We've got a hire company that rents packing lines to breweries and bottlers for the season, and they want a palletizing robot with its own stand and a crate gripper. Think 400 a year. Their machines get moved every few months, run by temps and driven into things, so an axis that overruns mustn't write off a main part. The halls are damp and full of sugary dust. The robot can be bolted to concrete, but the stand has to fit a 1.4 m square. Their trucks lift 3 tonnes on forks 120 x 50 mm.

Payload is 160 kg at the tool flange, gripper included. Crates weigh up to 60 kg, measure 720 to 900 mm across the rim and up to 700 mm the other way, and have to stay level within a degree. I need 2.7 m from the turning axis to the crate's middle with the rim anywhere from 1.5 to 2.4 m above the floor, and 2 m on the bottom layer, rim at 400 mm. Pallets may stand on any side, so it needs a full turn, at 75 degrees a second or better, and it must turn a crate half a turn either way. If air or power fails, the crate stays in the gripper. They also own other grippers: twelve M12 on a 200 mm circle, a 100 mm pilot 8 mm deep, a 10 mm dowel at 80 mm radius.

Supply is 400 V three-phase, 12 kW, plus air at 6 bar. The controller comes in its own cabinet from the controls people. Aim for €38,000 in parts and shop time without it. We'll build it at the foundry with the machine shop attached; they're good, but they can neither grind nor nitride gear teeth.

The designer's answer:

**Where the crate has to go**

The gripper holds the rim up to 552 mm below the flange, and the flange sits 160 mm below the wrist pivot. A rim at 2.4 m therefore puts the wrist at 3.11 m, and one at 400 mm puts it at 1.11 m.

I take a lower arm of 1,220 mm and a forearm of 1,300 mm, with the shoulder 390 mm ahead of the waist axis and the tool 250 mm ahead of the wrist. The controller keeps the arms between 30° and 155° apart. At 155° they span 2,460 mm, so the greatest reach is 2,460 + 390 + 250 = 3,100 mm.

The shoulder stands 2,464 mm above the floor. On the pedestal alone it would be 805 mm lower. The forearm rises by 10° at most, so the wrist would top out at 1,659 + 1,220 + 226 = 3,105 mm, just short of the top layer. So the pedestal goes on a riser. With it, the reach is 3.01 m at the top layer. On the bottom layer, with the lower arm at its -10° limit, it is 2.47 m.

**Keeping the crate level without a motor**

A driven wrist would have to hold 160 × 9.81 × 0.25 = 390 N m and would put another motor, brake and reducer at the end of the arm. Two parallelograms do the job instead. Turret, lower arm, rear link and elbow plate form the first. Elbow plate, forearm, front rod and wrist form the second. Their short sides are 560 mm.

This leaves four driven axes, which also serves the price. It costs stiffness at the ends of travel: with the shoulder at -10° the rear link's lever is only 560 × sin 165° = 145 mm.

**What the shoulder and elbow carry**

The elbow plate never turns, so everything beyond the elbow loads the shoulder at 1.22 m, however far the forearm reaches. I estimate 383 kg for elbow, forearm, rod and wrist. With the payload, 543 × 9.81 × 1.22 = 6,500 N m. Lower arm and rear link, about 253 kg at half that length, add 1,500. The drive must hold 8,000 N m.

A 53 N m motor through 203.52:1 at 85% gives 9,170 N m, and I rate the axis at 9,100. The 1,100 N m left over buys only 92 kg at the elbow. That is why forearm, front rod and wrist are aluminium A356, while turret, lower arm, elbow plate and rear link are ductile iron.

At the elbow, wrist and payload ask 260 × 9.81 × 1.3 = 3,300 N m, and forearm and rod up to 900 more, against a rating of 5,500. Its motor and reducer weigh 103 kg and cost the shoulder 1,230 N m. Mounting them on the turret would save that, but needs another link, crank and set of pivots. I keep them at the elbow.

**A full turn at the waist**

A hollow cycloidal reducer in the base carries the turret on its own bearings and lets cables rise through the middle. The motor stands beside the axis and drives through gears of 24 and 106 teeth, 160:1 in all. At 85°/s it runs at 2,270 rpm, below its 3,300 limit. The axis is rated at 3,900 N m, under the reducer's 4,900.

Since nobody here can harden and finish teeth, the gears made here are 42CrMo4 at 30 HRC, hobbed last. I estimate 685 MPa on the flanks at J1's peak, against 760 allowed. That margin is only about a tenth on an estimate, so flank life must be worked out before release.

A fixed stop would cost part of the turn: the 48 mm pin head alone takes 8° at a radius of 330 mm. So the turret's pin pushes a slider along a slot in the base, and the full ±180° stays free.

**Overruns that cost a cup**

At the end of the slot the slider meets a turned cup of soft S235. The cup folds and is replaced. Shoulder and elbow have smaller cups, each on one M8 screw. A polyurethane buffer catches the forearm when the elbow folds too far. A rigid stop would be cheaper, but would pass the blow into the castings.

**The one-sided elbow**

The reducer bolts to one side of the forearm, with only 5 mm between forearm and elbow plate. There is no room there for a second cheek of the lower arm. A hollow steel journal of 140 mm, bored 90 mm for the cables, runs in two taper roller bearings in a single cheek.

The rear link pulls 338 mm to the side of the journal's shoulder. In the worst pose I estimate 24.5 kN at rest: 24,500 × 338 / 223,000 mm³ = 37 MPa. At the elbow drive's peak it is 100 MPa, and fatigue at the shoulder's 2 mm fillet has yet to be calculated. Ribs carry this moment from the cheek into the arm's box section.

**Tool axis and gripper**

The wrist motor stands beside the forearm and drives through three spur gears and an 81:1 reducer, 94:1 in all, for 480 N m. A hanging hose would not follow ±270°, so air and signals pass through a rotary union under the flange.

Two swinging jaws put lips under the rim. Each has a 63 mm cylinder, which presses with at least 1,870 × 0.117 / 0.42 = 520 N. A tie link keeps the jaws centred. The valve keeps its position without power, and a piloted non-return valve on each cylinder traps the air if a hose comes off.

**Castings, tube and common parts**

At 400 a year patterns pay, so the arm's hollow bodies are sand cast, with machining stock on their seats. Bores that must line up are finished in one set-up where the tools reach.

Riser and pedestal are welded from stock S235 tube and plate; their mating faces are milled after welding. Cast frames of this size would need large patterns for no gain in function.

Three axes use the same type of servo motor, although the elbow doesn't need all of it. Five pivots are each built round two 30208 taper roller bearings. Reducers, motors, bearings, seals, cylinders and the union are bought.

**Cables**

The trunk is 35 mm thick and rises inside an 86 mm guard tube. It has 1,310 mm free to twist, or 137° per metre at half a turn. One branch follows the rear link to the elbow motor. Another passes through the journal and forearm to the wrist.

**Putting it together and looking after it**

Riser and pedestal come first, then the base with its reducer. Two dowels guide the turret down. Shoulder drive and lower arm follow. Elbow plate, drive and forearm are built on the bench, and the journal slides into the cheek as one unit. Rear link, wrist, front rod and gripper come next, then the rear panel with its sockets, the cables, the forearm's cover and the other panels. Locknuts set the pivots' preload, and each pivot has a grease nipple. The pedestal's panels come off with six screws each.

**Check against the brief**

- Payload: static load met, 8,000 of 9,100 N m at the shoulder. At full stretch, 5.5 kW lifts it at only about 33°/s; faster moves use the motor's overload, so the root mean square torque of a cycle has to be checked against 9,100 N m.
- Crates: weight met. The head takes about 87 kg, leaving 73. Length met, with 792 mm between the jaw wings. Width met, but a 900 mm crate has only about 12 mm a side on entry, and on the narrowest the lips tilt by up to 17°, so that grip is to be tested.
- Reach: met, 3.01 m at the worst height in the upper band and about 2.4 m on the bottom layer, even with the narrowest crate, which hangs some 35 mm higher.
- Level within 1°: to be tested. I estimate up to 0.65° at the ends of the shoulder's travel.
- Full turn and 75°/s: met, 360° and 85°/s. Acceleration at full stretch is to be tested.
- Half a turn of the crate: met, ±270°.
- Crate held on failure: provided for; leakage to be tested.
- Overrun: replaceable cups; their folding force needs a crush test. By estimate the waist's takes 4.8 kJ for 4.4 and the elbow's 1.2 for 1.1; if they fall short, they need thicker walls.
- Stand: met, 1,200 x 1,260 mm.
- Trucks: weight and fork size met, with 2,250 kg in all and pockets of 140 x 90 mm inside; balance on the forks with the arm folded is to be tested.
- Other grippers: met at the flange, which has their pattern. The rotary union has to come off for them, so they need an air line of their own. Whether a hanging one may limit their turn is to be asked of the buyer.
- Supply: 400 V and 6 bar met. 12 kW is to be tested: the motors' ratings add up to 17.9 kW, so the controller must not let all axes draw full power together. The shoulder alone, lifting at full stretch at 90°/s, would take 8,000 × 1.57 / 0.85 = 14.8 kW, so that move must be slowed too.
- Damp and dust: seals, paint and stainless panels; to be tested. Many of the screws outside and the tool flange are only blackened and would rust, so they need a coat such as zinc flake.
- 400 a year: castings, stock tube and bought drives suit it; shop capacity to be tested.
- €38,000: not costed; quotes and shop hours have to be added up first. Four axes, one large motor type, common pivots and stock tube serve it.

Moving cable loops have radii down to about 7.5 cable diameters, so cable life needs a test too.

design.py (build123d, millimetres) builds the pieces and their assembly, and ends with product, the parts list, where each made piece names the folder of its shop programs. Its other words: bodies: what moves as one, the first standing still; joins: how the copies of a body hold; joints: a tree, each at 0 in the pose drawn; stops: copies that meet at the end of a range; loops: pins that close a linkage; couples: gears, screws, belts and cables; followers: pushed along until they touch; order: each copy with the way it comes from, and how far; show: about six seconds of the product at work; stands: false if it is held, hung or bolted down; mounted: what a wall, door or bench holds; pushed: stays until it is moved on; carries: the load of its use; yearly: how many are made in a year; spec: the ratings, loads, sizes and flows of such a product; drives: what moves each axis; tools: tool points with their payload; harnesses: wires and cables with their ends, holds and runs, cut to length. Part 1 of 5:

FILE: design.py
"""Four-axis palletizing robot for 160 kg, on its pedestal and riser, with a side-clamp head."""
import math
from bisect import bisect_left
from functools import cache
from itertools import accumulate
from typing import NamedTuple

from build123d import *


def polar(r, angle):
    return r * math.cos(math.radians(angle)), r * math.sin(math.radians(angle))


def circle(pcd, count, first=0, at=(0, 0)):
    return [(at[0] + x, at[1] + y) for x, y in (polar(pcd / 2, first + 360 * k / count) for k in range(count))]


def corners(x, y):
    return [(x, y), (-x, y), (-x, -y), (x, -y)]


def around(at, spots):
    return [(at[0] + x, at[1] + y) for x, y in spots]


class Holes(NamedTuple):
    """Like holes in the face at that level of a plane; side 1 if the face looks along the plane's normal."""
    spots: list
    level: float
    side: int
    d: float
    depth: float
    kind: str = "through"  # or blind, tapped, tapped through, port, reamed, reamed home (down to the drill's point)
    sink: tuple = ()  # counterbore: diameter, depth
    plane: Plane = Plane.XY
    pitch: float = 0  # of a fine thread

    def places(self, lift=0):
        return [self.plane.location * Pos(x, y, self.level + self.side * lift) * Rot(0 if self.side > 0 else 180, 0, 0) for x, y in self.spots]


class Seat(NamedTuple):
    """A bored round in the face at that level, with a lead-in chamfer."""
    level: float
    side: int
    d: float
    depth: float
    at: tuple = (0, 0)
    lead: float = 1
    plane: Plane = Plane.XY

    def place(self):
        return self.plane.location * Pos(*self.at, self.level) * Rot(0 if self.side > 0 else 180, 0, 0)


def rim(angle, at=(0, 0), level=0, plane=Plane.XY):
    """A plane through the axis of a round, looking out at its rim at that angle."""
    x, y = polar(1, angle)
    return Plane(plane.from_local_coords((*at, level)), plane.z_dir, plane.x_dir * x + plane.y_dir * y)


def grease_ports(spots, level, side, depth, plane=Plane.XY):
    return Holes(spots, level, side, 10, depth, "port", plane=plane, pitch=1)


class Servo(NamedTuple):
    flange: float
    foot: float
    pilot: float
    pcd: float
    hole: float
    across: float
    length: float
    cap: float
    shaft: float
    reach: float
    key: float
    plug: float


class Reducer(NamedTuple):
    """Cycloidal reducer. Lengths count from the motor side of its case flange."""
    d: float
    flange: float
    pilot: float
    back: float
    front: float
    face: float
    carrier: float
    case_spots: list
    case_hole: float
    out_spots: list
    out_thread: float


PITCH = {3: 0.5, 4: 0.7, 5: 0.8, 6: 1, 8: 1.25, 10: 1.5, 12: 1.75, 16: 2, 20: 2.5}
TAP_DRILL = {3: 2.5, 4: 3.3, 5: 4.2, 6: 5, 8: 6.8, 10: 8.5, 12: 10.2, 16: 14, 20: 17.5}
TIGHT, SNUG = 0.03, 0.012  # interference of a large and of a small pressed ring
PLAY, MOTOR_PLAY = 0.1, 0.02  # a milled pilot is this much wider than the h7 spigot of its reducer, of its motor
DRAFT, STOCK = 1.2, 4  # of the sand castings
LEAN = math.tan(math.radians(DRAFT))

J1_ANGLE, J2_ANGLE, J3_ANGLE = -5, 38.5, -67.5
J1_RANGE, J2_RANGE, J3_RANGE, J4_RANGE = (-180, 180), (-10, 135), (-125, 10), (-270, 270)
SHOULDER_AT = (390, 372)
LOWER_L, FORE_L, TOOL_OUT, TOOL_DROP = 1220, 1300, 250, 160
CRANK, HORN = polar(560, 155), polar(560, 25)  # short sides of the two parallelograms
LINK_PLANE = 180  # elbow plate, rear link and both horns lie this far beside the J1 axis
MASTER_D = 10  # a gauge pin passes two reamed holes at J1 = 0, J2 = 90 and J3 = 0; at J4 = 0 two dots line up

# Stops: an axis that overruns crumples cups of soft steel, which are changed afterwards. They take load and rotor from top speed without the brake
CRUSH_D, OVERRUN = 35, 0.5  # degrees from the ends of J2's range to its cups
J1_CRUSH = Seat(95, 1, 29, 85, lead=0)  # folds at 87 kN over 55: 4.8 kJ
ARM_CRUSH = Seat(35, 1, 30, 29, lead=0)  # folds at 64 kN over 19: 1.2 kJ
J1_CRUSH_TAP = Holes([(0, 0)], 0, -1, 8, J1_CRUSH.level - J1_CRUSH.depth, "tapped through")
ARM_CRUSH_HOLE = Holes([(0, 0)], 0, -1, 9, ARM_CRUSH.level - ARM_CRUSH.depth)

# Riser
WELD_STOCK = 3  # milled off riser top, foot plate and crown plate after welding, which leaves them flat within 0.2
FLOOR_W, FLOOR_D, FLOOR_T, FLOOR_RIM = 1200, 1260, 40, 220
RISER_W, RISER_D, RISER_H, RISER_TOP_T, RISER_RIM = 1040, 1100, 805, 30 - WELD_STOCK, 160
RISER_OPENING = (RISER_W - 2 * RISER_RIM, RISER_D - 2 * RISER_RIM)
LEG, LEG_WALL, WELD_LAND = 140, 6, 6
LEG_L = RISER_H - RISER_TOP_T - FLOOR_T
LEG_X, LEG_Y = (RISER_W - LEG) / 2 - WELD_LAND, (RISER_D - LEG) / 2 - WELD_LAND
GUSSET_T, GUSSET_OUT, GUSSET_TOE, UPPER_GUSSET, LOWER_GUSSET = 10, 45, 15, (190, 280), (170, 210)
ANCHOR_HOLES = Holes(corners(565, 595) + corners(565, 200) + corners(190, 595), FLOOR_T, 1, 22, FLOOR_T)
FOOT_SPOTS = corners(415, 95) + corners(415, 285)
RISER_TAPS = Holes(FOOT_SPOTS, RISER_TOP_T, 1, 20, RISER_TOP_T, "tapped through")
RISER_CLAMP_HOLES = Holes(corners(RISER_OPENING[0] / 2, RISER_OPENING[1] / 2), RISER_TOP_T, 1, 9, RISER_TOP_T)

# Pedestal
PED_W, PED_D, PED_TOP = 880, 940, 1870
FOOT_W, FOOT_D, FOOT_T, DECK_T, CROWN_T = 930, 970, 20 - WELD_STOCK, 10, 25 - WELD_STOCK
PED_OPENING = (640, 620)
FORK_W, FORK_H, FORK_WALL, FORK_L, FORK_Y = 150, 100, 5, 920, 400
POST, POST_WALL = 100, 6
FORK_Z = RISER_H + FOOT_T
DECK_Z = FORK_Z + FORK_H
POST_Z = DECK_Z + DECK_T
POST_L = PED_TOP - CROWN_T - POST_Z
POST_X, POST_Y = (PED_W - POST) / 2, (PED_D - POST) / 2
BRACE, BRACE_WALL, BRACE_RUN, BRACE_FOOT, BRACE_IN = 50, 3, 250, 45, 20  # a pair on each side takes J1's torque from the crown to the posts' feet
BRACE_L, BRACE_LEAN = math.hypot(BRACE_RUN, POST_L), math.degrees(math.atan2(BRACE_RUN, POST_L))
CROWN_GUSSET, GUSSET_IN, WEB_X, WEB_L = (170, 200), 28, 350, 2 * FORK_Y - FORK_W
PANEL_T, PANEL_H, PANEL_LAP, PANEL_PITCH = 1.5, 930, 28, 430
PANEL_Z = POST_Z + POST_L / 2
PANEL_RISE = 10
POST_TAPS = [Holes([(0, k * PANEL_PITCH) for k in (-1, 0, 1)], POST / 2, 1, 6, POST_WALL, "tapped through", plane=p) for p in (Plane.YZ, Plane.XZ)]
INLETS = {"power": (-75, -383), "signal": (75, -383), "air": (175, -383)}  # in the rear panel
SOCKET_CUT, SOCKET_SPOTS = (88, 36), corners(51.5, 16)  # heavy-duty housing size 16B

# Bought drives
LARGE = Servo(174, 18, 114.3, 200, 13.5, 160, 350, 50, 32, 67, 10, 40)
SMALL = Servo(130, 14, 110, 145, 9, 124, 205, 58, 24, 47, 8, 23)
SPIGOT_L, SHAFT_SHOULDER, KEY_RISE = 8, 20, 3.3  # DIN 6885 keys
CAP_WALL, CAP_INSET = 3, 14
CAP_STEP = (43, 24)  # the wrist motor's cap is lower on the sockets' side: from the axis, height
J2_GEAR = Reducer(395, 38, 353, 22, 110, 148, 315, circle(374, 24, 7.5), 13.5, circle(260, 18, 10), 16)
J3_GEAR = Reducer(325, 30, 284, 10, 95, 127.5, 245, circle(304, 16, 11.25), 13.5, circle(180, 18, 10), 16)
J4_GEAR = Reducer(244, 20, 182, 20, 34, 42, 160, circle(214, 12, 15), 11, circle(128, 9, 20), 12)
J1_GEAR = Reducer(570, 45, 520, 25, 58, 67, 440, circle(545, 24, 7.5), 13.5,
                  [polar(180, group + 10 * k - 25) for group in (-60, 60, 180) for k in range(6)], 16)  # hollow
J1_RATIO, J2_RATIO, J3_RATIO, J4_RATIO = 36.3, 203.52, 192.75, 81

# O-rings (bore, cord) that shut the grease rooms: in a chamfer round a spigot, squeezed by 18%, or in a recess under a carrier, by 23%.
# The faces that aren't round (turret on its carrier, the wrist's seam) and the four bearing caps take anaerobic flange sealant.
LARGE_RING, SMALL_RING, TUBE_RING, RING_CHAMFER = (114, 2), (110, 2), (100, 2), 2.8
CARRIER_RING, RING_RECESS = (70, 3), (76, 2.3)
# Each reducer has its grease nipple on one side and an outlet plug on the other, so that new grease drives the old through it.


def motor_seat(servo, level, depth, at=(0, 0), plane=Plane.XY):
    return Seat(level, 1, servo.pilot + MOTOR_PLAY, depth, at, RING_CHAMFER, plane)


def ring_recess(pilot):
    return Seat(pilot.level - pilot.depth, 1, *RING_RECESS, lead=0)


# Base
BASE_W, BASE_D, BASE_CORNER, SLAB_H, RING_R, BASE_H, BASE_WALL = 900, 955, 100, 108, 365, 200, 14
BASE_FLOOR, BASE_WELL_R, BASE_HUB_R = (64, 80), 245, 296
J1_Z = BASE_H - J1_GEAR.flange
BASE_CLEAR = Seat(BASE_H, 1, J1_GEAR.d + 6, J1_GEAR.flange)
BASE_PILOT = Seat(J1_Z, 1, J1_GEAR.pilot + PLAY, J1_GEAR.back + 2)
BASE_TAPS = Holes(J1_GEAR.case_spots, J1_Z, 1, 12, 24, "tapped")
BASE_SPOTS = corners(400, 250) + corners(220, 428)
BASE_FOOT_TAPS = Holes(BASE_SPOTS, 0, -1, 20, 38, "tapped")
BASE_WASHER = (21, 44, 8)  # DIN 7349
GUIDE_D, GUIDE_L, GUIDE_HOLE = 12, 40, 13  # two dowels guide the base onto the crown, and two the turret onto its carrier
BASE_GUIDES = Holes([(0, 445), (0, -445)], 0, -1, GUIDE_HOLE, 22, "blind")
BASE_CLAMP_HOLES = Holes(corners(365, 300) + corners(280, 385) + corners(400, 80), SLAB_H, 1, 9, BASE_WALL)
TUBE_D, TUBE_BORE, TUBE_L, TUBE_FLANGE, TUBE_FLANGE_T = 100, 86, 252, 136, 10
TUBE_SEAT = Seat(BASE_FLOOR[0], -1, TUBE_D, BASE_FLOOR[1] - BASE_FLOOR[0], lead=RING_CHAMFER)
TUBE_TAPS = Holes(circle(120, 4, 45), BASE_FLOOR[0], -1, 6, 8, "tapped")
TUBE_HOLES = Holes(TUBE_TAPS.spots, -TUBE_FLANGE_T, -1, 7, TUBE_FLANGE_T)
BASE_WINDOW = (-63, 63), (22, 92)  # in each cut corner
BASE_DRAIN = grease_ports([polar(200, 180)], BASE_FLOOR[0] + 2, -1, BASE_WALL)
BASE_MASTER = Holes([polar(298, 150)], BASE_H, 1, MASTER_D, 15, "reamed home")
# J1's stop: a pin under the turret pushes a slider along a T-slot in the base, so that a full turn is left.
# The slider meets a cup at 181.6 degrees, and 4.4 kJ are spent by 191
STOP_R, STOP_D, STOP_L, STOP_HEAD, STOP_HEAD_H, STOP_BOSS_R = 330, 36, 45, 48, 14, 38
STOP_SHRINK = 0.07  # H7/u6: the pin goes in cold
STOP_X, STOP_SLIDE, STOP_SLOT_W, STOP_SLOT_DEPTH, STOP_UNDERCUT = -326, 46, 39.5, 36, (58, 11)
SLIDER_L, SLIDER_W, SLIDER_FOOT, SLIDER_NOSE = 80, STOP_SLOT_W - 0.5, (55, 10), 26
STOP_LIPS, STOP_END, STOP_WALL, STOP_CORNER = 78, STOP_SLIDE + SLIDER_L / 2 + J1_CRUSH.level, 20, 11
STOP_PAD = (-380, -318), 20, 30  # milled flat for the cup's screw: ends, width, depth
BASE_CRUSH_HOLES = [Holes([(STOP_X, BASE_H - STOP_SLOT_DEPTH / 2)], side * (STOP_END + STOP_WALL), side, 9, STOP_WALL, plane=Plane.XZ) for side in (1, -1)]

# Pivots: two taper roller bearings 30208 back to back, their cups pressed in against circlips; the locknut sets the preload
PIN_D, PIN_LAND, PIN_HEAD, PIN_HEAD_T, PIN_THREAD = 40, 50, 88, 8, 35
PIVOT_D, PIVOT_T, PIVOT_B, PIVOT_C = 80, 19.75, 18, 16
LUG, LUG_R, CONE_IN = 33, 56, 9  # half width, outer radius, depth of a cone's outer face
CLIP_GROOVE, CLIP_T = (83.5, 2.65), 2.5  # DIN 472
SEAL_D, SEAL_T, PIVOT_LEAD = 85, 8, 1  # each seal goes down to a shoulder; its seat and the cup's have a lead-in
PIVOT_BOSS, PIVOT_FACE, PIVOT_STOCK = 94, 98, 3  # a boss is cast on each drafted mouth and faced off
EAR_IN, EAR_OUT, EYE_OUT, WRIST_LUG = 37, 65, 79, 62
WRIST_MORE = WRIST_LUG - LUG
CONE_FRONT, CUP_IN = LUG - CONE_IN, CONE_IN + PIVOT_T
CLIP_IN = CUP_IN + CLIP_T  # depth of the groove's loaded flank
SLEEVE_END = EAR_OUT + 6
PIN_SPOTS = circle(70, 4, 45)
HORN_CAP_D, HORN_CAP_T, HORN_CAP_BOSS, HORN_R, HORN_CAP_PCD = 116, 5, (24, 10), 62, 100
HORN_CAP_RECESS = Seat(-2.5, -1, 58, 4.5, lead=0)  # room for the locknut
HORN_CAP_VENT = Holes([(0, 0)], HORN_CAP_BOSS[1], 1, 2, 8)

# Turret
TURRET_Z = PED_TOP + J1_Z + J1_GEAR.face
TURRET_SIDE, TURRET_REAR, TURRET_FRONT, TURRET_R, LEDGE_Y = 235, 450, 606, 320, 180
TURRET_PARTING, SHELF_Z, LEDGE_Z, TURRET_WALL, TURRET_SKIRT = 150, 258, 185, 16, 5
TURRET_FLOOR, DOME_R, DOME_Z = 32, 156, 88
HOUSING_R, HOUSING_TOP, WELL_R, WELL_FLOOR, J2_FACE, CRADLE_R = 200, 185, 166, 125, 45, 220
POST_AT = (SHOULDER_AT[0] + CRANK[0], SHOULDER_AT[1] + CRANK[1])
J1_MODULE, J1_TEETH, J1_PINION_TEETH, J1_WIDTH, J1_GEAR_Z, J1_MOTOR_ANGLE = 2.5, 106, 24, 25, 22, 120
J1_MOTOR_AT = polar(J1_MODULE * (J1_TEETH + J1_PINION_TEETH) / 2, J1_MOTOR_ANGLE)
CENTRE_BEARING, GEAR_ROOM_Z, CENTRE_BORE = (120, 150, 16), 53, 110  # 61824
CENTRE_GEAR_HOLES = Holes(circle(166, 6), J1_WIDTH, 1, 9, J1_WIDTH, sink=(15, 9))
TURRET_PILOT = Seat(-TURRET_SKIRT, -1, J1_GEAR.carrier + PLAY, TURRET_SKIRT)
TURRET_BEARING = Seat(GEAR_ROOM_Z, -1, CENTRE_BEARING[1] + 0.04, CENTRE_BEARING[2])  # G7: it slides over the standing outer ring
TURRET_RELIEF = Seat(GEAR_ROOM_Z + CENTRE_BEARING[2], -1, 140, 2, lead=0)
TUBE_SEAL = (TUBE_D, 120, 12)
TURRET_SEAL = Seat(DOME_Z, 1, TUBE_SEAL[1], TUBE_SEAL[2] + 2, lead=2)
TURRET_NECK = Seat(DOME_Z - TURRET_SEAL.depth, 1, 108, 4, lead=0)  # the seal's shoulder
TURRET_HOLES = Holes(J1_GEAR.out_spots, TURRET_FLOOR, 1, 17.5, TURRET_FLOOR + TURRET_SKIRT, sink=(26, 2))
GUIDE_SPOTS = [polar(180, a) for a in (0, 240)]  # the dowels lead the turret down before it reaches the bearing
CARRIER_GUIDES = Holes([(x, -y) for x, y in GUIDE_SPOTS], -J1_GEAR.face, -1, GUIDE_D, 18, "reamed")
TURRET_GUIDES = Holes(GUIDE_SPOTS, 0, -1, GUIDE_HOLE, 45)
J1_MOTOR_SEAT = motor_seat(LARGE, DOME_Z, SPIGOT_L + 2, J1_MOTOR_AT)
J1_PINION_WAY = Seat(DOME_Z - J1_MOTOR_SEAT.depth, 1, 76, 26, J1_MOTOR_AT, 0)
J1_MOTOR_TAPS = Holes(circle(LARGE.pcd, 4, J1_MOTOR_ANGLE + 45, J1_MOTOR_AT), DOME_Z, 1, 12, 20, "tapped")
J2_PILOT = Seat(J2_FACE, -1, J2_GEAR.pilot + PLAY, J2_GEAR.back + 2, SHOULDER_AT, plane=Plane.XZ)
J2_TAPS = Holes(around(SHOULDER_AT, J2_GEAR.case_spots), J2_FACE, -1, 12, 26, "tapped", plane=Plane.XZ)
J2_MOTOR_SEAT = motor_seat(LARGE, WELL_FLOOR, 32, SHOULDER_AT, Plane.XZ)
J2_MOTOR_TAPS = Holes(circle(LARGE.pcd, 4, 45, SHOULDER_AT), WELL_FLOOR, 1, 12, 20, "tapped", plane=Plane.XZ)
CABLE_WINDOW = Seat(TURRET_SIDE, 1, 70, 42, (120, 250), 0, Plane.XZ)
TURRET_SIDE_HOLES = Holes([(x, z) for x in (-360, -240, 30) for z in (125, 215)], TURRET_SIDE, 1, 9, 42, plane=Plane.XZ)  # they also hold the casting on the machine
TURRET_FAR_HOLES = [TURRET_SIDE_HOLES._replace(spots=TURRET_SIDE_HOLES.spots[2 * k:2 * k + 2], level=-y, side=-1) for k, y in enumerate((180, 242, 322))]
TURRET_DRAINS = Holes([polar(262, a) for a in (52, 72, 90, 148, 176, 194, 216)], -TURRET_SKIRT, -1, 9, TURRET_FLOOR + TURRET_SKIRT)
J1_GREASE = grease_ports([polar(112, 215)], DOME_Z, 1, DOME_Z - GEAR_ROOM_Z)
J2_GREASE = grease_ports(circle(222, 2, 90, SHOULDER_AT), WELL_FLOOR, 1, 32, Plane.XZ)
TURRET_STOP = Seat(-TURRET_SKIRT, -1, STOP_D, 60, (STOP_R, 0))
J2_MASTER_Y = 168
TURRET_MASTERS = [Holes(BASE_MASTER.spots, -TURRET_SKIRT, -1, MASTER_D, TURRET_FLOOR + TURRET_SKIRT + 1, "reamed"),
                  Holes([(SHOULDER_AT[0], J2_MASTER_Y)], SHOULDER_AT[1] - CRADLE_R, 1, MASTER_D, 12, "reamed home")]
# J2's stops: heels on the lower arm's hub meet three cups in front and two behind, which take 1.7 kJ and the arm's weight in 4 degrees
J2_CRUSH_Y, SHELF_RIB = (0, 54, 108), 20
J2_CRUSH_TAPS = [Holes([(x, y) for y in J2_CRUSH_Y[:count]], z, 1, 8, 18, "tapped") for x, z, count in ((577, LEDGE_Z, 3), (155, SHELF_Z, 2))]

# Lower arm; rows are x, underside, top, far side, near side
ARM_PARTING, ARM_WALL, HUB_R, HUB_NEAR, HUB_FAR = -140, 11, 215, 38, -185
LOWER_ROWS = [(100, -95, 108, -176, 30), (200, -68, 96, -172, 30), (320, -59, 68, -172, 30), (460, -57, 57, -172, 30),
              (660, -64, 76, -172, 32), (810, -87, 111, -172, 35), (950, -112, 150, -172, 35), (1130, -150, 184, -172, 35), (1220, -150, 184, -172, 35)]
ELBOW_AT = (LOWER_L, 0)
CHEEK_R, CHEEK_START, CHEEK_FAR, SADDLE_R, SADDLE_FILLET, SADDLE_WALL = 235, 810, -320, 222, 40, 18
J2_OUT = J2_FACE - J2_GEAR.face
HUB_WEB = 30
ARM_PILOT = Seat(J2_OUT + 6, 1, J2_GEAR.carrier + PLAY, 6)
ARM_HOLES = Holes(J2_GEAR.out_spots, J2_OUT - HUB_WEB - 2, -1, 17.5, HUB_WEB + 8, sink=(28, 2))
ELBOW_BEARING, JOURNAL_SEAL_T, CHEEK_BORE = (140, 210, 45, 45, 34), 15, 192  # 32028 X, back to back; C 330 kN, C0 585 kN
CUP_DEPTH = JOURNAL_SEAL_T + 3 + ELBOW_BEARING[2]
CHEEK_SEATS = [Seat(level, side, ELBOW_BEARING[1] - TIGHT, CUP_DEPTH, ELBOW_AT, 2) for level, side in ((ARM_PARTING, 1), (CHEEK_FAR, -1))]
CHEEK_BOSS_R, CHEEK_PAD_R, CHEEK_WALL = 122, 130, 9
ARM_GATE_AT, ARM_GATE_R = (858, 45), 23  # faced pad on the cheek, where the melt goes in
CHEEK_RIB, CHEEK_RIBS = 16, [[(900, -94), (1045, -122), (1220, -112)], [(900, 128), (1090, 168), (1245, 110)]]  # carry the beam's walls on to the boss
HAUNCHES = [[(800, -81, 7), (905, -96, 9)], [(805, 108, 9), (905, 135, 14)]]  # lead the beam's walls into the ribs
ARCH_AT, ARCH_D, CHEEK_FILLET = (858, -240), 70, 16  # the core passes under each haunch by an arch
ELBOW_CAP_D, ELBOW_CAP_T, ELBOW_CAP_H, ELBOW_CAP_PCD = 256, 12, 34, 236
CHEEK_TAPS = Holes(circle(ELBOW_CAP_PCD, 6, 0, ELBOW_AT), CHEEK_FAR, -1, 8, 22, "tapped")
ELBOW_CAP_HOLES = Holes(circle(ELBOW_CAP_PCD, 6), ELBOW_CAP_T, 1, 9, ELBOW_CAP_T)
ELBOW_GREASE = grease_ports([polar(86, 90)], ELBOW_CAP_H, 1, 27)
ARM_OUTLET = grease_ports([(0, 0)], ARM_HOLES.level, -1, HUB_WEB)
ARM_MASTER = Holes([(0, 0)], HUB_R, 1, MASTER_D, 25, "reamed home", plane=rim(180, level=-J2_MASTER_Y))
HEEL_FAR, HEEL_NEAR = -150, 28
HEEL_FILLET = 30  # the rear heel's back runs into the beam
CORE_HOLES, CORE_HOLE_D = [(350, -85), (640, -80)], 46
COVER_AT, COVER_L, COVER_W, COVER_T, COVER_FACE = (450, 2), 260, 72, 2, -175
COVER_CORES, COVER_CORE_D = around(COVER_AT, [(k * 90, 0) for k in (-1, 0, 1)]), 34  # core holes; the bridges between them carry the arm's twist
COVER_SPOTS = [(-121, 0), (121, 0), *corners(45, 27)]
COVER_TAPS = Holes([(COVER_AT[0] + x, COVER_AT[1] + y) for x, y in COVER_SPOTS], COVER_FACE, -1, 6, 14, "tapped through")
ARM_CLAMP_HOLES = Holes([(240, -20), (240, 50), (740, -30), (740, 50)], 35, 1, 6.6, 212)  # hold the casting on the machine
CHEEK_CLAMP_HOLES = Holes([(LOWER_L + x, y) for x, y in (polar(190, a) for a in (-80, -30, 30, 80))], ARM_PARTING, 1, 6.6, 182)

# Elbow plate and motor plate; z counts from the middle of the plate
PLATE_R, PLATE_PARTING, PLATE_WEB, MOTOR_PLATE_D, MOTOR_PLATE_RIM, MOTOR_PLATE_T = 226, 18, 15, 364, 28, 40
J3_Z = 25  # motor side of the reducer's flange
PLATE_GAP = Seat(LUG, 1, MOTOR_PLATE_D + 12, 10)
PLATE_CLEAR = Seat(LUG - 10, 1, J3_GEAR.d + 3, LUG - 10 - J3_Z + J3_GEAR.flange)
PLATE_PILOT = Seat(J3_Z - J3_GEAR.flange, 1, J3_GEAR.pilot + PLAY, LUG + J3_Z - J3_GEAR.flange)
PLATE_TAPS = Holes(J3_GEAR.case_spots, PLATE_PILOT.level, 1, 12, PLATE_PILOT.depth, "tapped through")
PLATE_CLAMP_HOLES = Holes([(side * x, y) for side in (1, -1) for x, y in ((305, 108), (225, 150), (425, 186))], LUG, 1, 9, PLATE_WEB)
PLATE_PANEL, PLATE_RING_R = 4, 258  # depth of the sunk fields on horn and crank, and where they begin
PLATE_RIB, PLATE_PAD = ((204, 252), (-28, -18)), ((192, 236), (-22, 50))  # raised at their roots, and round the lifting eye
PLATE_EYE_ANGLE = 20
PLATE_EYE_TAP = Holes([polar(208, PLATE_EYE_ANGLE)], LUG + PIVOT_STOCK, 1, 12, 20, "tapped")  # for a lifting eye
# J3's stops: a lug on the forearm's hub carries a cup on each flank and swings between two blocks cast on the plate's far side; a cup takes 1.1 kJ in 4.3 degrees
J3_LUG_W, J3_LUG_R, J3_LUG_ANGLE = 70, 256, 90 - sum(J3_RANGE) / 2
J3_CRUSH_R, J3_CRUSH_RISE, J3_MASTER_R = 230, 60, 220
J3_BLOCK_FACE, J3_BLOCK_H = J3_LUG_W / 2 + ARM_CRUSH.level - 1, 45  # the draft of both faces leaves half a degree at the range's ends
J3_BLOCK = [(205, 0, 4), (254, 0, 4), (254, 26, 10), (202, 55, 8), (180, 55, 4)]  # radius, and depth behind its face
PLATE_MASTER = Holes([polar(J3_MASTER_R, J3_LUG_ANGLE)], -LUG, -1, MASTER_D, 2 * LUG + 1, "reamed")
MOTOR_PLATE_PILOT = Seat(0, -1, J3_GEAR.pilot + PLAY, J3_GEAR.back + 1)
J3_MOTOR_SEAT = motor_seat(LARGE, MOTOR_PLATE_T, MOTOR_PLATE_T - MOTOR_PLATE_PILOT.depth + 1)
MOTOR_PLATE_HOLES = Holes(J3_GEAR.case_spots, MOTOR_PLATE_RIM, 1, 13.5, MOTOR_PLATE_RIM, sink=(20, 10))
J3_MOTOR_TAPS = Holes(circle(LARGE.pcd, 4, 45), MOTOR_PLATE_T, 1, 12, 20, "tapped")
J3_GREASE = grease_ports(circle(220, 2, 90), MOTOR_PLATE_RIM, 1, MOTOR_PLATE_RIM - MOTOR_PLATE_PILOT.depth)

# Forearm
FORE_ROWS = [(-100, -70, 120, -98, 58), (-50, -90, 240, -98, 58), (20, -90, 308, -98, 58), (140, -10, 305, -98, 58), (280, 56, 286, -98, 58),
             (530, 30, 235, -92, 58), (800, -8, 175, -80, 58), (1050, -42, 118, -66, 57), (1205, -55, 62, -58, 56), (1295, -56, 56, -56, 56)]
FORE_WALL, FORE_HUB_R, FORE_NECK_R, FORE_NEAR, FORE_STEP, FORE_FAR, FORE_END_R = 10, 205, 180, 142, 62, -112, 66
FORE_PARTING = 0
WRIST_AT = (FORE_L, 0)
J3_OUT = LINK_PLANE + J3_Z - J3_GEAR.face
FORE_PILOT = Seat(J3_OUT + 6, 1, J3_GEAR.carrier + PLAY, 6)
FORE_WEB, FORE_PAD = J3_OUT - HUB_WEB, (72, 108)  # the washers lie on a faced ring of these radii
FORE_HOLES = Holes(J3_GEAR.out_spots, FORE_WEB - 2, -1, 17.5, HUB_WEB + 8)
# The rear link pulls 338 beside the journal's shoulder: 37 MPa there at rest in the worst pose, and 100 at J3's peak torque
JOURNAL_FLANGE, JOURNAL_FLANGE_T, JOURNAL_PILOT, JOURNAL_BORE, JOURNAL_FLARE = 272, 22, 212, 90, 40
JOURNAL_LAND, JOURNAL_THREAD, JOURNAL_END, JOURNAL_NUT = 180, 130, 120, (165, 21)  # KM26
JOURNAL_SEAT = Seat(FORE_FAR, -1, JOURNAL_PILOT, 34)
JOURNAL_TAPS = Holes(circle(244, 12, 15), FORE_FAR, -1, 12, 32, "tapped through")
JOURNAL_HOLES = Holes(JOURNAL_TAPS.spots, 0, -1, 13.5, JOURNAL_FLANGE_T, sink=(20, 9))
HUB_WINDOW = (88, -16, 130, 70)  # the hub's wall runs all round inside the beam; way through it for cables and core: angle, level, length, width
FORE_WINDOW = (850, 190, 48)  # cable way in the underside: place, length, width
BEAD_W, BEAD_H = 14, 28  # a bead runs round it on the inside
BEAD = Plane(Pos(FORE_WINDOW[0], -15) * Rot(0, 0, -8) * Rot(-90, 0, 0))
FORE_CLAMP_HOLES = Holes([(60, 255), (300, 110), (300, 235), (620, 70), (620, 170), (1130, 50)], 60, 1, 6.6, 160)
J3_CRUSH_TAPS = [Holes([(0, -side * J3_CRUSH_RISE)], 0, 1, 8, 22, "tapped",
                       plane=Plane(Rot(0, 0, J3_LUG_ANGLE) * Pos(J3_CRUSH_R, side * J3_LUG_W / 2, FORE_STEP) * Rot(side * (DRAFT - 90), 0, 0))) for side in (1, -1)]
FORE_MASTER = Holes(PLATE_MASTER.spots, FORE_NEAR, 1, MASTER_D, 15, "reamed home")
FORE_INLET, PIPE_DROP, PIPE_L = grease_ports([(0, 0)], FORE_WEB, -1, HUB_WEB), 28, 175  # a pipe leads from here to a nipple on the hub
FORE_PIPE_WAY = Holes([(0, 0)], FORE_NECK_R, 1, 13.5, 20, plane=rim(180, level=FORE_WEB - PIPE_DROP))
HATCH_L, HATCH_W, HATCH_T, HATCH_RIM = 260, 100, 2, 22  # cover of the hand hole in the back
HATCH = Plane(Pos(170, 307, -22) * Rot(0, 0, -4) * Rot(-90, 0, 0))
HATCH_TAPS = Holes([(k * (HATCH_L - HATCH_RIM) / 2, side * (HATCH_W - HATCH_RIM) / 2) for k in (-1, 0, 1) for side in (1, -1)], 0, 1, 6, 12, "tapped", plane=HATCH)
HATCH_POST_AT = (0, 12)  # the cover carries a cable clamp
HATCH_HOLES = Holes([*HATCH_TAPS.spots, HATCH_POST_AT], HATCH_T, 1, 6.6, HATCH_T)

# Rear link and front rod
LINK_BEND, LINK_UNDER, LINK_OVER, LINK_HALF, LINK_WALL, EAR_R, FORK_DEPTH = 200, 86, 186, 48, 9, 52, 105
LINK_PARTING = LINK_HALF - LINK_WALL + 1
LINK_THROAT = LUG_R + 10  # the upper fork is open to this line, for the elbow plate when the arm leans back
ROD_W, ROD_T = 52, 36
EYE_T = EYE_OUT - EAR_IN
LINK_CLAMP_HOLES = Holes([(140, 100), (LOWER_L / 2, 150), (LOWER_L - 140, 100)], LINK_HALF, 1, 6.6, LINK_WALL)
ROD_CLAMP_HOLES = Holes([(x, 0) for x in (85, FORE_L / 2, FORE_L - 85)], ROD_T / 2, 1, 6.6, ROD_T)

# Wrist: upright, with the pivot along y
WRIST_TOP, WRIST_SEAM, WRIST_BOTTOM, WRIST_SIDE, WRIST_NOSE, WRIST_R = 32, -50, -110, 292, 138, 165
J4_AT = (TOOL_OUT, 0)
J4_MODULE, J4_TEETH, J4_WIDTH, J4_GEAR_Z, J4_LINE, J4_ROOM_Z = 2, (50, 78, 58), 20, -16, -125, 8  # pinion, idler, wheel
IDLER_AT = circle(J4_MODULE * (J4_TEETH[1] + J4_TEETH[2]), 1, J4_LINE, J4_AT)[0]
J4_MOTOR_AT = circle(J4_MODULE * (J4_TEETH[0] + J4_TEETH[1]), 1, J4_LINE, IDLER_AT)[0]
J4_Z = -88
J4_MOTOR_FACE = WRIST_TOP + 2
J4_MOTOR_SEAT = motor_seat(SMALL, J4_MOTOR_FACE, J4_MOTOR_FACE - J4_ROOM_Z + 0.5, J4_MOTOR_AT)
J4_MOTOR_TAPS = Holes(circle(SMALL.pcd, 4, 45, J4_MOTOR_AT), J4_MOTOR_FACE, 1, 8, 18, "tapped")
IDLER_BEARING, INPUT_BEARING = (25, 47, 12), (20, 42, 12)  # 6005, 6004
IDLER_SEAT = Seat(J4_ROOM_Z, -1, 25, 18, IDLER_AT, 0.5)
IDLER_HOLE = Holes([IDLER_AT], WRIST_TOP, 1, 9, WRIST_TOP - J4_ROOM_Z - IDLER_SEAT.depth)
# The reducer's input shaft hangs in its bearing by an end screw; the outer ring lies between a circlip and the cap's spigot
INPUT_Z, INPUT_GROOVE, INPUT_CLIP_T, INPUT_WASHER = 13, (44.5, 1.85), 1.75, (8.4, 24, 2)  # DIN 472, ISO 7093
INPUT_TOP, INPUT_CAP_Z, INPUT_CAP_D, INPUT_CAP_T = INPUT_Z + INPUT_BEARING[2], WRIST_TOP - 2, 74, 9
INPUT_PAD = Seat(WRIST_TOP, 1, INPUT_CAP_D + 4, WRIST_TOP - INPUT_CAP_Z, J4_AT, 0)
INPUT_SEAT = Seat(INPUT_CAP_Z, 1, INPUT_BEARING[1] + 0.02, INPUT_CAP_Z - J4_ROOM_Z + 0.5, J4_AT)  # G7
INPUT_END_TAP = Holes([(0, 0)], INPUT_TOP - 0.5, 1, 8, 22, "tapped")
INPUT_CAP_RECESS = Seat(INPUT_TOP + PLAY - INPUT_CAP_Z, -1, 35, 11, lead=0)
INPUT_CAP_HOLES = Holes(circle(60, 4, 45), INPUT_CAP_T, 1, 6.6, INPUT_CAP_T)
INPUT_CAP_TAPS = Holes(around(J4_AT, INPUT_CAP_HOLES.spots), INPUT_CAP_Z, 1, 6, 14, "tapped")
WRIST_MARK, WRIST_MARK_W = [(217, -22), (217, WRIST_SEAM)], 6  # upright groove in the near side, above the seam
WRIST_MARK_DEPTH = 3
CASE_SPOTS = [(36, -266), (190, -266), (380, -262), (385, -120), (350, 108), (150, 108)]
CASE_TAPS = Holes(CASE_SPOTS, WRIST_SEAM, -1, 10, 24, "tapped")
CASE_HOLES = Holes(CASE_SPOTS, WRIST_BOTTOM, -1, 11, WRIST_SEAM - WRIST_BOTTOM, sink=(18, 11))
DOWEL_SPOTS = [(290, -268), (250, 146)]
WRIST_DOWELS = Holes(DOWEL_SPOTS, WRIST_SEAM, -1, 10, 14, "reamed")
CASE_SLOT, CASE_DOWEL = (WRIST_DOWELS._replace(spots=[spot], side=1) for spot in DOWEL_SPOTS)
DOWEL_SLOT = (13, 10 + PLAY)  # where a pilot or a first dowel places a piece, the dowel that keeps it from turning stands in a slot
CASE_CLEAR = Seat(WRIST_BOTTOM, -1, J4_GEAR.d + 4, J4_Z - WRIST_BOTTOM, J4_AT)
CASE_PILOT = Seat(J4_Z, -1, J4_GEAR.pilot + PLAY, J4_GEAR.back + 2, J4_AT)
CASE_WAY = Seat(J4_Z + CASE_PILOT.depth, -1, 60, WRIST_SEAM - J4_Z - CASE_PILOT.depth, J4_AT, 0)
J4_GREASE = grease_ports([(150, -95), (310, 30)], WRIST_TOP, 1, WRIST_TOP - J4_ROOM_Z)
FLANGE_D, FLANGE_T = 250, TOOL_DROP + J4_Z - J4_GEAR.face
FLANGE_PILOT, FLANGE_RIM = Seat(0, -1, 100, 8), Seat(FLANGE_T + 4, 1, J4_GEAR.carrier + PLAY, 4)
FLANGE_TAPS = Holes(circle(200, 12), 0, -1, 12, 18, "tapped")
FLANGE_DOWEL = Holes([polar(80, 0)], 0, -1, 10, 10, "reamed")
FLANGE_HOLES = Holes(J4_GEAR.out_spots, 0, -1, 13.5, FLANGE_T, sink=(20, 13))
FLANGE_DRAIN = grease_ports([(0, 0)], FLANGE_PILOT.depth, -1, FLANGE_T - FLANGE_PILOT.depth)
J4_ZERO, DOT_Z = rim(45), 24
FLANGE_DOT = Holes([(DOT_Z, 0)], FLANGE_D / 2, 1, 3, 1, "blind", plane=J4_ZERO)
CASE_DOT = Holes([(WRIST_BOTTOM + 6, 0)], WRIST_R - 1, 1, 3, 1.5, "blind", plane=Plane(Pos(*J4_AT) * J4_ZERO.location))
# Hose and cable pass through it, in place of a hanging loop that could not follow all of J4's range
UNION_D, UNION_BORE, UNION_ROOM, UNION_H, UNION_FOOT, UNION_TOP, UNION_PEG_R = 324, 80, 145, 93, 24, 46, 144
UNION_PEG = Holes([(TOOL_OUT + UNION_PEG_R, 0)], WRIST_BOTTOM, -1, 10, 14, "reamed")

# Gripping head; z counts from the tool flange. Its jaws hook their lips under the rims of crates 720 to 900 across and squeeze them with 570 N; the rams then have stroke left.
# With the union it weighs 87 kg, which leaves 73 of the payload for the crate.
HEAD_PLATE, HEAD_PLATE_T = (360, 290), 10
FRAME_TOP = -UNION_H - HEAD_PLATE_T
HEAD_PILOT = Seat(HEAD_PLATE_T, 1, FLANGE_PILOT.d, HEAD_PLATE_T + 0.5)
HEAD_HOLES, HEAD_DOWEL = Holes(FLANGE_TAPS.spots, HEAD_PLATE_T, 1, 13.5, HEAD_PLATE_T), Holes(FLANGE_DOWEL.spots, HEAD_PLATE_T, 1, 10, HEAD_PILOT.depth)
BEAM, BEAM_WALL, SIDE_BEAM_WALL, FRAME_L, BEAM_Y, CROSS_X = 60, 3, 2.5, 922, 370, 150
CROSS_L = 2 * BEAM_Y - BEAM
END_PLATE, END_EAR, BLOCK_H, BLOCK_BOLTS = (76, 144, 12), 40, 36.5, 105  # UCP205
END_TAPS = Holes([(0, BLOCK_BOLTS / 2), (0, -BLOCK_BOLTS / 2)], END_PLATE[2], 1, 10, END_PLATE[2], "tapped through")
JAW_X, JAW_Z = -(FRAME_L / 2 + END_PLATE[2] + BLOCK_H), FRAME_TOP - BEAM / 2
JAW_SHAFT_D, JAW_SHAFT_WALL, JAW_SHAFT_L = 50, 4, 670  # a torque tube: 35 MPa at its welds when the ram stalls
JAW_STUB_D, JAW_STUB_L, JAW_STUB_SHOULDER = 25, 60, -13.5
JAW_STUB_FILLETS = {JAW_STUB_SHOULDER: 1.5}
JAW_HUB_R, JAW_ARM_W, JAW_ARM_Y, FLAT_T, WELD_GAP = 34, 44, 322, 10, 0.2
JAW_W, JAW_H, JAW_WING, JAW_T, JAW_BEND, JAW_DROP = 800, 155, 180, 4, 6, 272
JAW_ARM_L, JAW_SCREW_Z = JAW_DROP + JAW_H, (25, 80, 135)
JAW_HOLES = Holes([(y, z) for y in (JAW_ARM_Y, -JAW_ARM_Y) for z in JAW_SCREW_Z], JAW_T, 1, 5.5, JAW_T, plane=Plane.YZ)
JAW_TAPS = Holes([(z - JAW_ARM_L, FLAT_T / 2) for z in JAW_SCREW_Z], JAW_ARM_W / 2, 1, 5, 14, "tapped", plane=Plane.YZ)
LIP_W, LIP_T, LIP_L = 30, 8, 776
LEVER_AT, RAM_Y, RAM_L, RAM_ANGLE = (165, -44), 290, 320, -58
LEVER_T, HANGER_T, RAM_PIN, FORKS = 15, 12, 16, (51, 32)  # widths of the rear clevis, ISO 15552 AB6, and of the rod clevis, ISO 8140
RAM_TOP = (JAW_X + LEVER_AT[0], JAW_Z + LEVER_AT[1])
RAM_FOOT = circle(2 * RAM_L, 1, RAM_ANGLE, RAM_TOP)[0]
HANGER_COLLAR = 12
EYE_BUSH = (RAM_PIN, 22, 20)  # DIN 1850
# A link from a hanging crank on the inner jaw to a standing one on the outer keeps both jaws equally far from the tool axis
TIE_CRANK, TIE_ANGLES, TIE_Y = 120, (-84, 68), 225
TIE_W, TIE_T, TIE_JOG, TIE_BEND = 38, 12, (100, 30), 80
TIE_ENDS = [(side * (JAW_X + x), JAW_Z + z) for side, (x, z) in zip((1, -1), (polar(TIE_CRANK, a) for a in TIE_ANGLES))]
TIE_L, TIE_SLOPE = math.dist(*TIE_ENDS), math.degrees(math.atan2(TIE_ENDS[1][1] - TIE_ENDS[0][1], TIE_ENDS[1][0] - TIE_ENDS[0][0]))
TIE_THREAD, TIE_THREAD_L, TIE_NECK, TIE_FLOAT = 12, 18, 4, 0.2  # of the shoulder screws
VALVE_BOX, VALVE_X, VALVE_BAR = (110, 300, 86), -420, (40, 770, 8)
VALVE_TAPS = Holes([(0, 165), (0, -165)], VALVE_BAR[2], 1, 6, VALVE_BAR[2], "tapped through")
NUT_HOLES, NUT_HEAD = Holes([(0, 165)], BEAM / 2, 1, 9, BEAM_WALL, plane=Plane.XZ), 1.5

# Buffer that meets the forearm when the elbow folds under 30 degrees; it takes 800 J in the 22 that are left before the castings would meet
BUFFER_D, BUFFER_H = 80, 74
ARM_BUFFER_TAPS = Holes([(955, -45)], 122, 1, 10, 26, "tapped through", plane=Plane.XZ)

# Cable clamps, brackets and the battery box
TRUNK_D, BUNDLE_D = 35, 20
CLAMP_BAND, CLAMP_LEGS, TRUNK_W, CLAMP_REACH = 2.8, 2.2, 20, {TRUNK_D: 29.5, BUNDLE_D: 17.7}  # from screw to bundle
SPACER_D, LINK_POST_L, ARM_POST_L = 16, 64, 17
LINK_POST_TAPS = Holes([(355, 115), (865, 115)], LINK_HALF, 1, 6, LINK_WALL, "tapped through")
ARM_POST_TAPS = Holes([(275, -34), (610, -34)], -172, -1, 6, ARM_WALL + 2, "tapped through")
CHEEK_POST_TAPS = Holes([(960, -20)], CHEEK_FAR + STOCK, -1, 6, CHEEK_WALL, "tapped through")
PLATE_POST_TAPS = Holes([(-385, 165)], LUG, 1, 6, PLATE_WEB, "tapped through")
FORE_CLAMP_TAPS = Holes([(1040, -22)], 46, 1, 6, 21, "tapped through", plane=Plane.XZ)
NOSE_TAPS = Holes([(-125, -200)], WRIST_TOP, 1, 6, 14, "tapped")
BRACKET_T, BRACKET_W, BRACKET_FOOT, BRACKET_H, BRACKET_FLAG = 4, 54, 40, 64, (50, 34)
BRACKET_SPOTS, BRACKET_EYE = [(-15, -28), (15, -28)], (-65, 47)
BRACKET_HOLE = Holes([BRACKET_EYE], 0, -1, 6.6, BRACKET_T, plane=Plane.XZ)
BRACKETS_AT = [(CLAMP_REACH[TRUNK_D] - BRACKET_EYE[0], -TRUNK_D / 2 - CLAMP_BAND, DOME_Z), (-225, -184, SHELF_Z)]
BRACKET_FEET = [Holes([(x + a, y + b) for a, b in BRACKET_SPOTS], z, 1, 6, 14, "tapped") for x, y, z in BRACKETS_AT]
RIM_TAPS = Holes([(135, 258)], SHELF_Z, 1, 6, 14, "tapped")
TURRET_EARTH = Holes([(0, -115)], DOME_Z, 1, 6, 14, "tapped")
STAND_W, STAND_H, DECK_BRIDGE = 50, 215, 130
STAND_TAPS = Holes([(0, 195)], FLAT_T, 1, 6, FLAT_T, "tapped through")
BOARD_AT, BOARD_Z = (-244, -20), 10
BOARD_L, BOARD_W, BOARD_T, BOARD_SPOTS = 196, 92, 1.6, corners(92, 40) + [(-12.5, 40), (-12.5, -40)]
FIRST_CELL, CELL_PITCH, HEADER_X = -68, 37, 86
BOX_X, BOX_W, BOX_H, BOX_WALL, BOX_EARS = (-104, 74), 104, 50, 2.5, [(40, 60), (-80, -60)]
BOARD_TAPS = Holes([(BOARD_AT[0] - y, BOARD_AT[1] + x) for x, y in BOARD_SPOTS], TURRET_FLOOR, 1, 4, 10, "tapped")
BOX_TAPS = BOARD_TAPS._replace(spots=[(BOARD_AT[0] - y, BOARD_AT[1] + x) for x, y in BOX_EARS])


# Features that many pieces share

def lathe(points):
    """A body of revolution about z from (radius, z) corners."""
    return Solid.revolve(Face(Wire.make_polygon([(r, 0, z) for r, z in points])), 360, Axis.Z)


def rod(d, low, high, at=(0, 0)):
    return Solid.make_cylinder(d / 2, high - low, Plane((*at, low)))


def ring(bore, d, low, high):
    return lathe([(bore / 2, low), (d / 2, low), (d / 2, high), (bore / 2, high)])


def block(x, y, z):
    return Solid.make_box(x[1] - x[0], y[1] - y[0], z[1] - z[0], Plane((x[0], y[0], z[0])))


def belt(*wheels):
    """The outline drawn anticlockwise round circles (x, y, radius); a negative radius is hollow."""
    runs = []
    for (x0, y0, r0), (x1, y1, r1) in zip(wheels, wheels[1:] + wheels[:1]):
        a = math.atan2(y1 - y0, x1 - x0) - math.acos((r0 - r1) / math.hypot(x1 - x0, y1 - y0))
        runs.append((Vector(x0 + r0 * math.cos(a), y0 + r0 * math.sin(a)), Vector(x1 + r1 * math.cos(a), y1 + r1 * math.sin(a))))
    edges = []
    for (a, b), (c, _) in zip(runs, runs[1:] + runs[:1]):
        edges += [Edge.make_line(a, b), Edge.make_tangent_arc(b, b - a, c)]
    return Face(Wire(edges))


def outline(*points):
    """A polygon, anticlockwise, whose corners (x, y, radius) are rounded."""
    face = Face(Wire.make_polygon([p[:2] for p in points]))
    for x, y, r in (p for p in points if len(p) > 2):
        face = face.fillet_2d(r, [face.vertices().sort_by_distance((x, y, 0))[0]])
    return face


def oblong(x, y, r):
    return outline((x[0], y[0], r), (x[1], y[0], r), (x[1], y[1], r), (x[0], y[1], r))

def disc(r, at=(0, 0)):
    return Face(Wire.make_circle(r, Plane((*at, 0))))


def prism(face, low, high, plane=Plane.XY):
    return Solid.extrude(plane.offset(low) * face, plane.z_dir * (high - low))


def drafted(face, low, parting, high, edge=(0, 0)):
    """The outline, full size at the parting and drawn in toward both ends, whose edges are rounded."""
    halves = []
    for end, radius in zip((low, high), edge):
        if end != parting:
            base = Pos(0, 0, parting) * face
            half = Solid.extrude(base, (0, 0, end - parting))
            walls = [f for f in half.faces() if abs(f.normal_at().Z) < 0.5]
            half = half.draft(walls, Plane((0, 0, parting), z_dir=(0, 0, end - parting)), DRAFT)
            halves.append(half.fillet(radius, half.edges().group_by(Axis.Z)[0 if end < parting else -1]) if radius else half)
    return (halves[0].fuse(halves[1]) if len(halves) > 1 else halves[0]).solid()


def beam(rows, parting, radius, wall=0, span=None, count=25):
    """A box section with round edges, lofted along x on curves through the rows; with wall, the room inside."""
    rates = [[(v - u) / (b[0] - a[0]) for u, v in zip(a, b)] for a, b in zip(rows, rows[1:])]
    slopes = [rates[0], *([2 * p * q / (p + q) if p * q > 0 else 0 for p, q in zip(a, b)] for a, b in zip(rates, rates[1:])), rates[-1]]
    first, last = span or (rows[0][0], rows[-1][0])

    def row_at(x):
        k = max(j for j in range(len(rows) - 1) if rows[j][0] <= x)
        h = rows[k + 1][0] - rows[k][0]
        t = (x - rows[k][0]) / h
        return [(1 + 2 * t) * (1 - t) ** 2 * a + t * (1 - t) ** 2 * h * p + t * t * (3 - 2 * t) * b + t * t * (t - 1) * h * q
                for a, b, p, q in zip(rows[k], rows[k + 1], slopes[k], slopes[k + 1])]

    fine = [row_at(x) for x in range(first, last + 1)]
    along = [0, *accumulate(math.dist(a, b) for a, b in zip(fine, fine[1:]))]
    wires = []
    for x, y0, y1, z0, z1 in (fine[bisect_left(along, along[-1] * (i / (count - 1)))] for i in range(count)):
        y0, y1, z0, z1 = y0 + wall, y1 - wall, z0 + wall, z1 - wall
        down, up = (parting - z0) * LEAN * 1.3, (z1 - parting) * LEAN * 1.3
        section = outline((y0 + down, z0, radius), (y1 - down, z0, radius), (y1, parting), (y1 - up, z1, radius), (y0 + up, z1, radius), (y0, parting))
        wires.append(Plane.YZ.offset(x) * section.outer_wire())
    return Solid.make_loft(wires)


def drill_depth(holes):
    """Size and full depth of the drill that goes first."""
    pitch = holes.pitch or PITCH.get(holes.d, 0)
    if holes.kind in ("tapped", "tapped through", "port"):
        return holes.d - pitch if holes.pitch else TAP_DRILL[holes.d], holes.depth + (2 * pitch if holes.kind == "tapped" else 0)
    if "reamed" in holes.kind:
        return round(holes.d) - (0.2 if holes.d < 13 else 0.5), holes.depth + (2 if holes.kind == "reamed" else 0)
    return holes.d, holes.depth


def thread_depth(holes):
    return min(holes.depth, 10) if holes.kind == "port" else holes.depth


def drill(*patterns):
    tools = []
    for holes in patterns:
        d, depth = drill_depth(holes)
        mouth = [(0, 1), (holes.sink[0] / 2, 1), (holes.sink[0] / 2, -holes.sink[1]), (holes.d / 2, -holes.sink[1])] if holes.sink else [(0, 1), (holes.d / 2, 1)]
        if "through" in holes.kind:
            end = [(holes.d / 2, -depth - 1), (0, -depth - 1)]
        else:
            step = [(holes.d / 2, -thread_depth(holes)), (d / 2, -thread_depth(holes))] if d < holes.d else []
            end = [*step, (d / 2, -depth - (holes.kind == "port")), (0, -depth - 0.3 * d)]
        tool = lathe(dict.fromkeys(mouth + end))
        tools += [place * tool for place in holes.places()]
    add(tools, mode=Mode.SUBTRACT)


def bore(*seats):
    for seat in seats:
        r = seat.d / 2
        mouth = [(r + seat.lead, 0.5), (r + seat.lead, 0), (r, -seat.lead)] if seat.lead else [(r, 0.5)]
        add(seat.place() * lathe([(0, 0.5), *mouth, (r, -seat.depth), (0, -seat.depth)]), mode=Mode.SUBTRACT)


def cut(*bodies):
    add(list(bodies), mode=Mode.SUBTRACT)


def dowel_slot(hole, angle=0):
    (length, width), r = DOWEL_SLOT, DOWEL_SLOT[1] / 2
    return hole.places()[0] * prism(belt(*[(*end, r) for end in circle(length - width, 2, angle)]), -hole.depth, 1)


def pivot_seat(at, middle=0, half=LUG, plane=Plane.XY):
    return Seat(middle + half + PIVOT_STOCK, 1, PIVOT_D - TIGHT, 2 * (half + PIVOT_STOCK), at, 0, plane)


def pivot_grease(seat, r, angle):
    """The thread for a nipple in a lug's rim, and the way from it to the room between the bearings."""
    side = rim(angle, seat.at, seat.level - seat.depth / 2, seat.plane)
    return Holes([(0, 0)], r, 1, 10, 7.5, "tapped", plane=side, pitch=1), Holes([(0, 0)], r, 1, 4, r - PIVOT_D / 2, plane=side)


def pivot_bore(seat, capped=False):
    """The bore of a pivot: at each end a circlip groove, a lead-in, a seal's seat and a face. The capped end takes no seal."""
    r, half, seal, lead = seat.d / 2, seat.depth / 2 - PIVOT_STOCK, SEAL_D / 2, PIVOT_LEAD
    back, shoulder = half - CLIP_IN, half - SEAL_T
    groove = [(r, back), (CLIP_GROOVE[0] / 2, back), (CLIP_GROOVE[0] / 2, back + CLIP_GROOVE[1]), (r, back + CLIP_GROOVE[1])]
    face = [(PIVOT_FACE / 2, half), (PIVOT_FACE / 2, half + STOCK), (0, half + STOCK)]
    sealed = [*groove, (r, shoulder - lead), (r + lead, shoulder), (seal, shoulder), (seal, half - lead), (seal + lead, half), *face]
    upper = [*groove, (r, half - lead), (r + lead, half), *face] if capped else sealed
    cut(seat.place() * Pos(0, 0, -seat.depth / 2) * lathe([(a, -b) for a, b in reversed(sealed)] + upper))


def pivot_bosses(seat):
    r = PIVOT_BOSS / 2
    return seat.place() * lathe([(0, 0), (r - 1, 0), (r, -STOCK), (r, STOCK - seat.depth), (r - 1, -seat.depth), (0, -seat.depth)])


def cast_eye(at, low, parting, high):
    r = PIVOT_D / 2 - STOCK
    return Pos(*at) * lathe([(0, low), (r, low), (r - 2.5, parting), (r, high), (0, high)])


POST_PIVOT = pivot_seat(POST_AT, LINK_PLANE, plane=Plane.XZ)
PLATE_PIVOTS = [pivot_seat(CRANK), pivot_seat(HORN)]
FORE_PIVOT = pivot_seat(WRIST_AT, half=WRIST_LUG)
HORN_PIVOT = pivot_seat(HORN, LINK_PLANE, plane=Plane.XZ)
POST_GREASE, FORE_GREASE, HORN_GREASE = pivot_grease(POST_PIVOT, LUG_R, 150), pivot_grease(FORE_PIVOT, FORE_END_R, -60), pivot_grease(HORN_PIVOT, HORN_R, 0)
PLATE_GREASE = [pivot_grease(PLATE_PIVOTS[0], LUG_R, 110), pivot_grease(PLATE_PIVOTS[1], HORN_R, 105)]
PLATE_CAP_TAPS = Holes(circle(HORN_CAP_PCD, 6, 0, HORN), LUG, 1, 6, 13, "tapped")
HORN_CAP_TAPS = PLATE_CAP_TAPS._replace(level=LINK_PLANE + LUG, plane=Plane.XZ)
HORN_CAP_HOLES = Holes(circle(HORN_CAP_PCD, 6), HORN_CAP_T, 1, 6.6, HORN_CAP_T)
LINK_SEATS = [Seat(EAR_OUT, 1, PIN_LAND, 2 * EAR_OUT + 1, at) for at in ((0, 0), ELBOW_AT)]
LINK_TAPS = Holes(PIN_SPOTS + around(ELBOW_AT, PIN_SPOTS), EAR_OUT, 1, 6, 14, "tapped")
ROD_SEATS = [Seat(EYE_T / 2, 1, PIN_LAND, EYE_T + 1, at) for at in ((0, 0), WRIST_AT)]
ROD_TAPS = Holes(PIN_SPOTS + around(WRIST_AT, PIN_SPOTS), EYE_T / 2, 1, 6, 14, "tapped")
J4_TAPS = Holes(around(J4_AT, J4_GEAR.case_spots), J4_Z, -1, 10, 23, "tapped")
WRIST_EAR = EAR_OUT + WRIST_MORE
WRIST_SEAT = Seat(-WRIST_EAR, -1, PIN_LAND, 2 * WRIST_EAR + 3, plane=Plane.XZ)
WRIST_TAPS = Holes(PIN_SPOTS, -WRIST_EAR, -1, 6, 14, "tapped", plane=Plane.XZ)


# Castings: the skin carries the machining stock, the rooms are what the cores leave

def octagon(inset, r):
    x, y, c = BASE_W / 2 - inset, BASE_D / 2 - inset, BASE_CORNER - 0.6 * inset
    return outline(*[(a, b, r) for a, b in ((x, c - y), (x, y - c), (x - c, y), (c - x, y), (-x, y - c), (-x, c - y), (c - x, -y), (x - c, -y))])


BASE_CORNERS = [Pos(*at) * Rot(0, 0, 45 + 90 * k) for k, at in enumerate(corners((BASE_W - BASE_CORNER) / 2, (BASE_D - BASE_CORNER) / 2))]


def stop_boss(inset=0):
    y = STOP_END + STOP_WALL + STOCK - inset
    return oblong((STOP_X - STOP_UNDERCUT[0] / 2 - STOP_WALL + inset, -BASE_WELL_R - 20), (-y, y), 12)


@cache
def base_skin():
    with BuildPart() as skin:
        add(drafted(octagon(0, 12), -STOCK, -STOCK, SLAB_H, (0, 6)))
        add(drafted(disc(RING_R), SLAB_H - 1, SLAB_H - 1, BASE_H, (0, 6)))
        fillet([e for e in skin.edges().filter_by(GeomType.CIRCLE) if e.radius > RING_R - 1], 8)
        add(drafted(stop_boss(), SLAB_H - 1, SLAB_H - 1, BASE_H, (0, 5)))
        r = STOP_SLOT_W / 2 - STOCK
        cut(drafted(belt(*[(STOP_X, side * (STOP_END - STOP_SLOT_W / 2), r) for side in (-1, 1)]), BASE_H - STOP_SLOT_DEPTH + STOCK, BASE_H, BASE_H, (4, 0)))
        clear, pilot = BASE_CLEAR.d / 2 - STOCK, BASE_PILOT.d / 2 - STOCK
        low = J1_Z - BASE_PILOT.depth + STOCK
        cut(lathe([(0, BASE_FLOOR[1]), (BASE_WELL_R - 8, BASE_FLOOR[1]), (BASE_WELL_R, low), (pilot - 1, low), (pilot, J1_Z + STOCK), (clear - 1.5, J1_Z + STOCK), (clear, BASE_H), (0, BASE_H)]))
    return skin.part
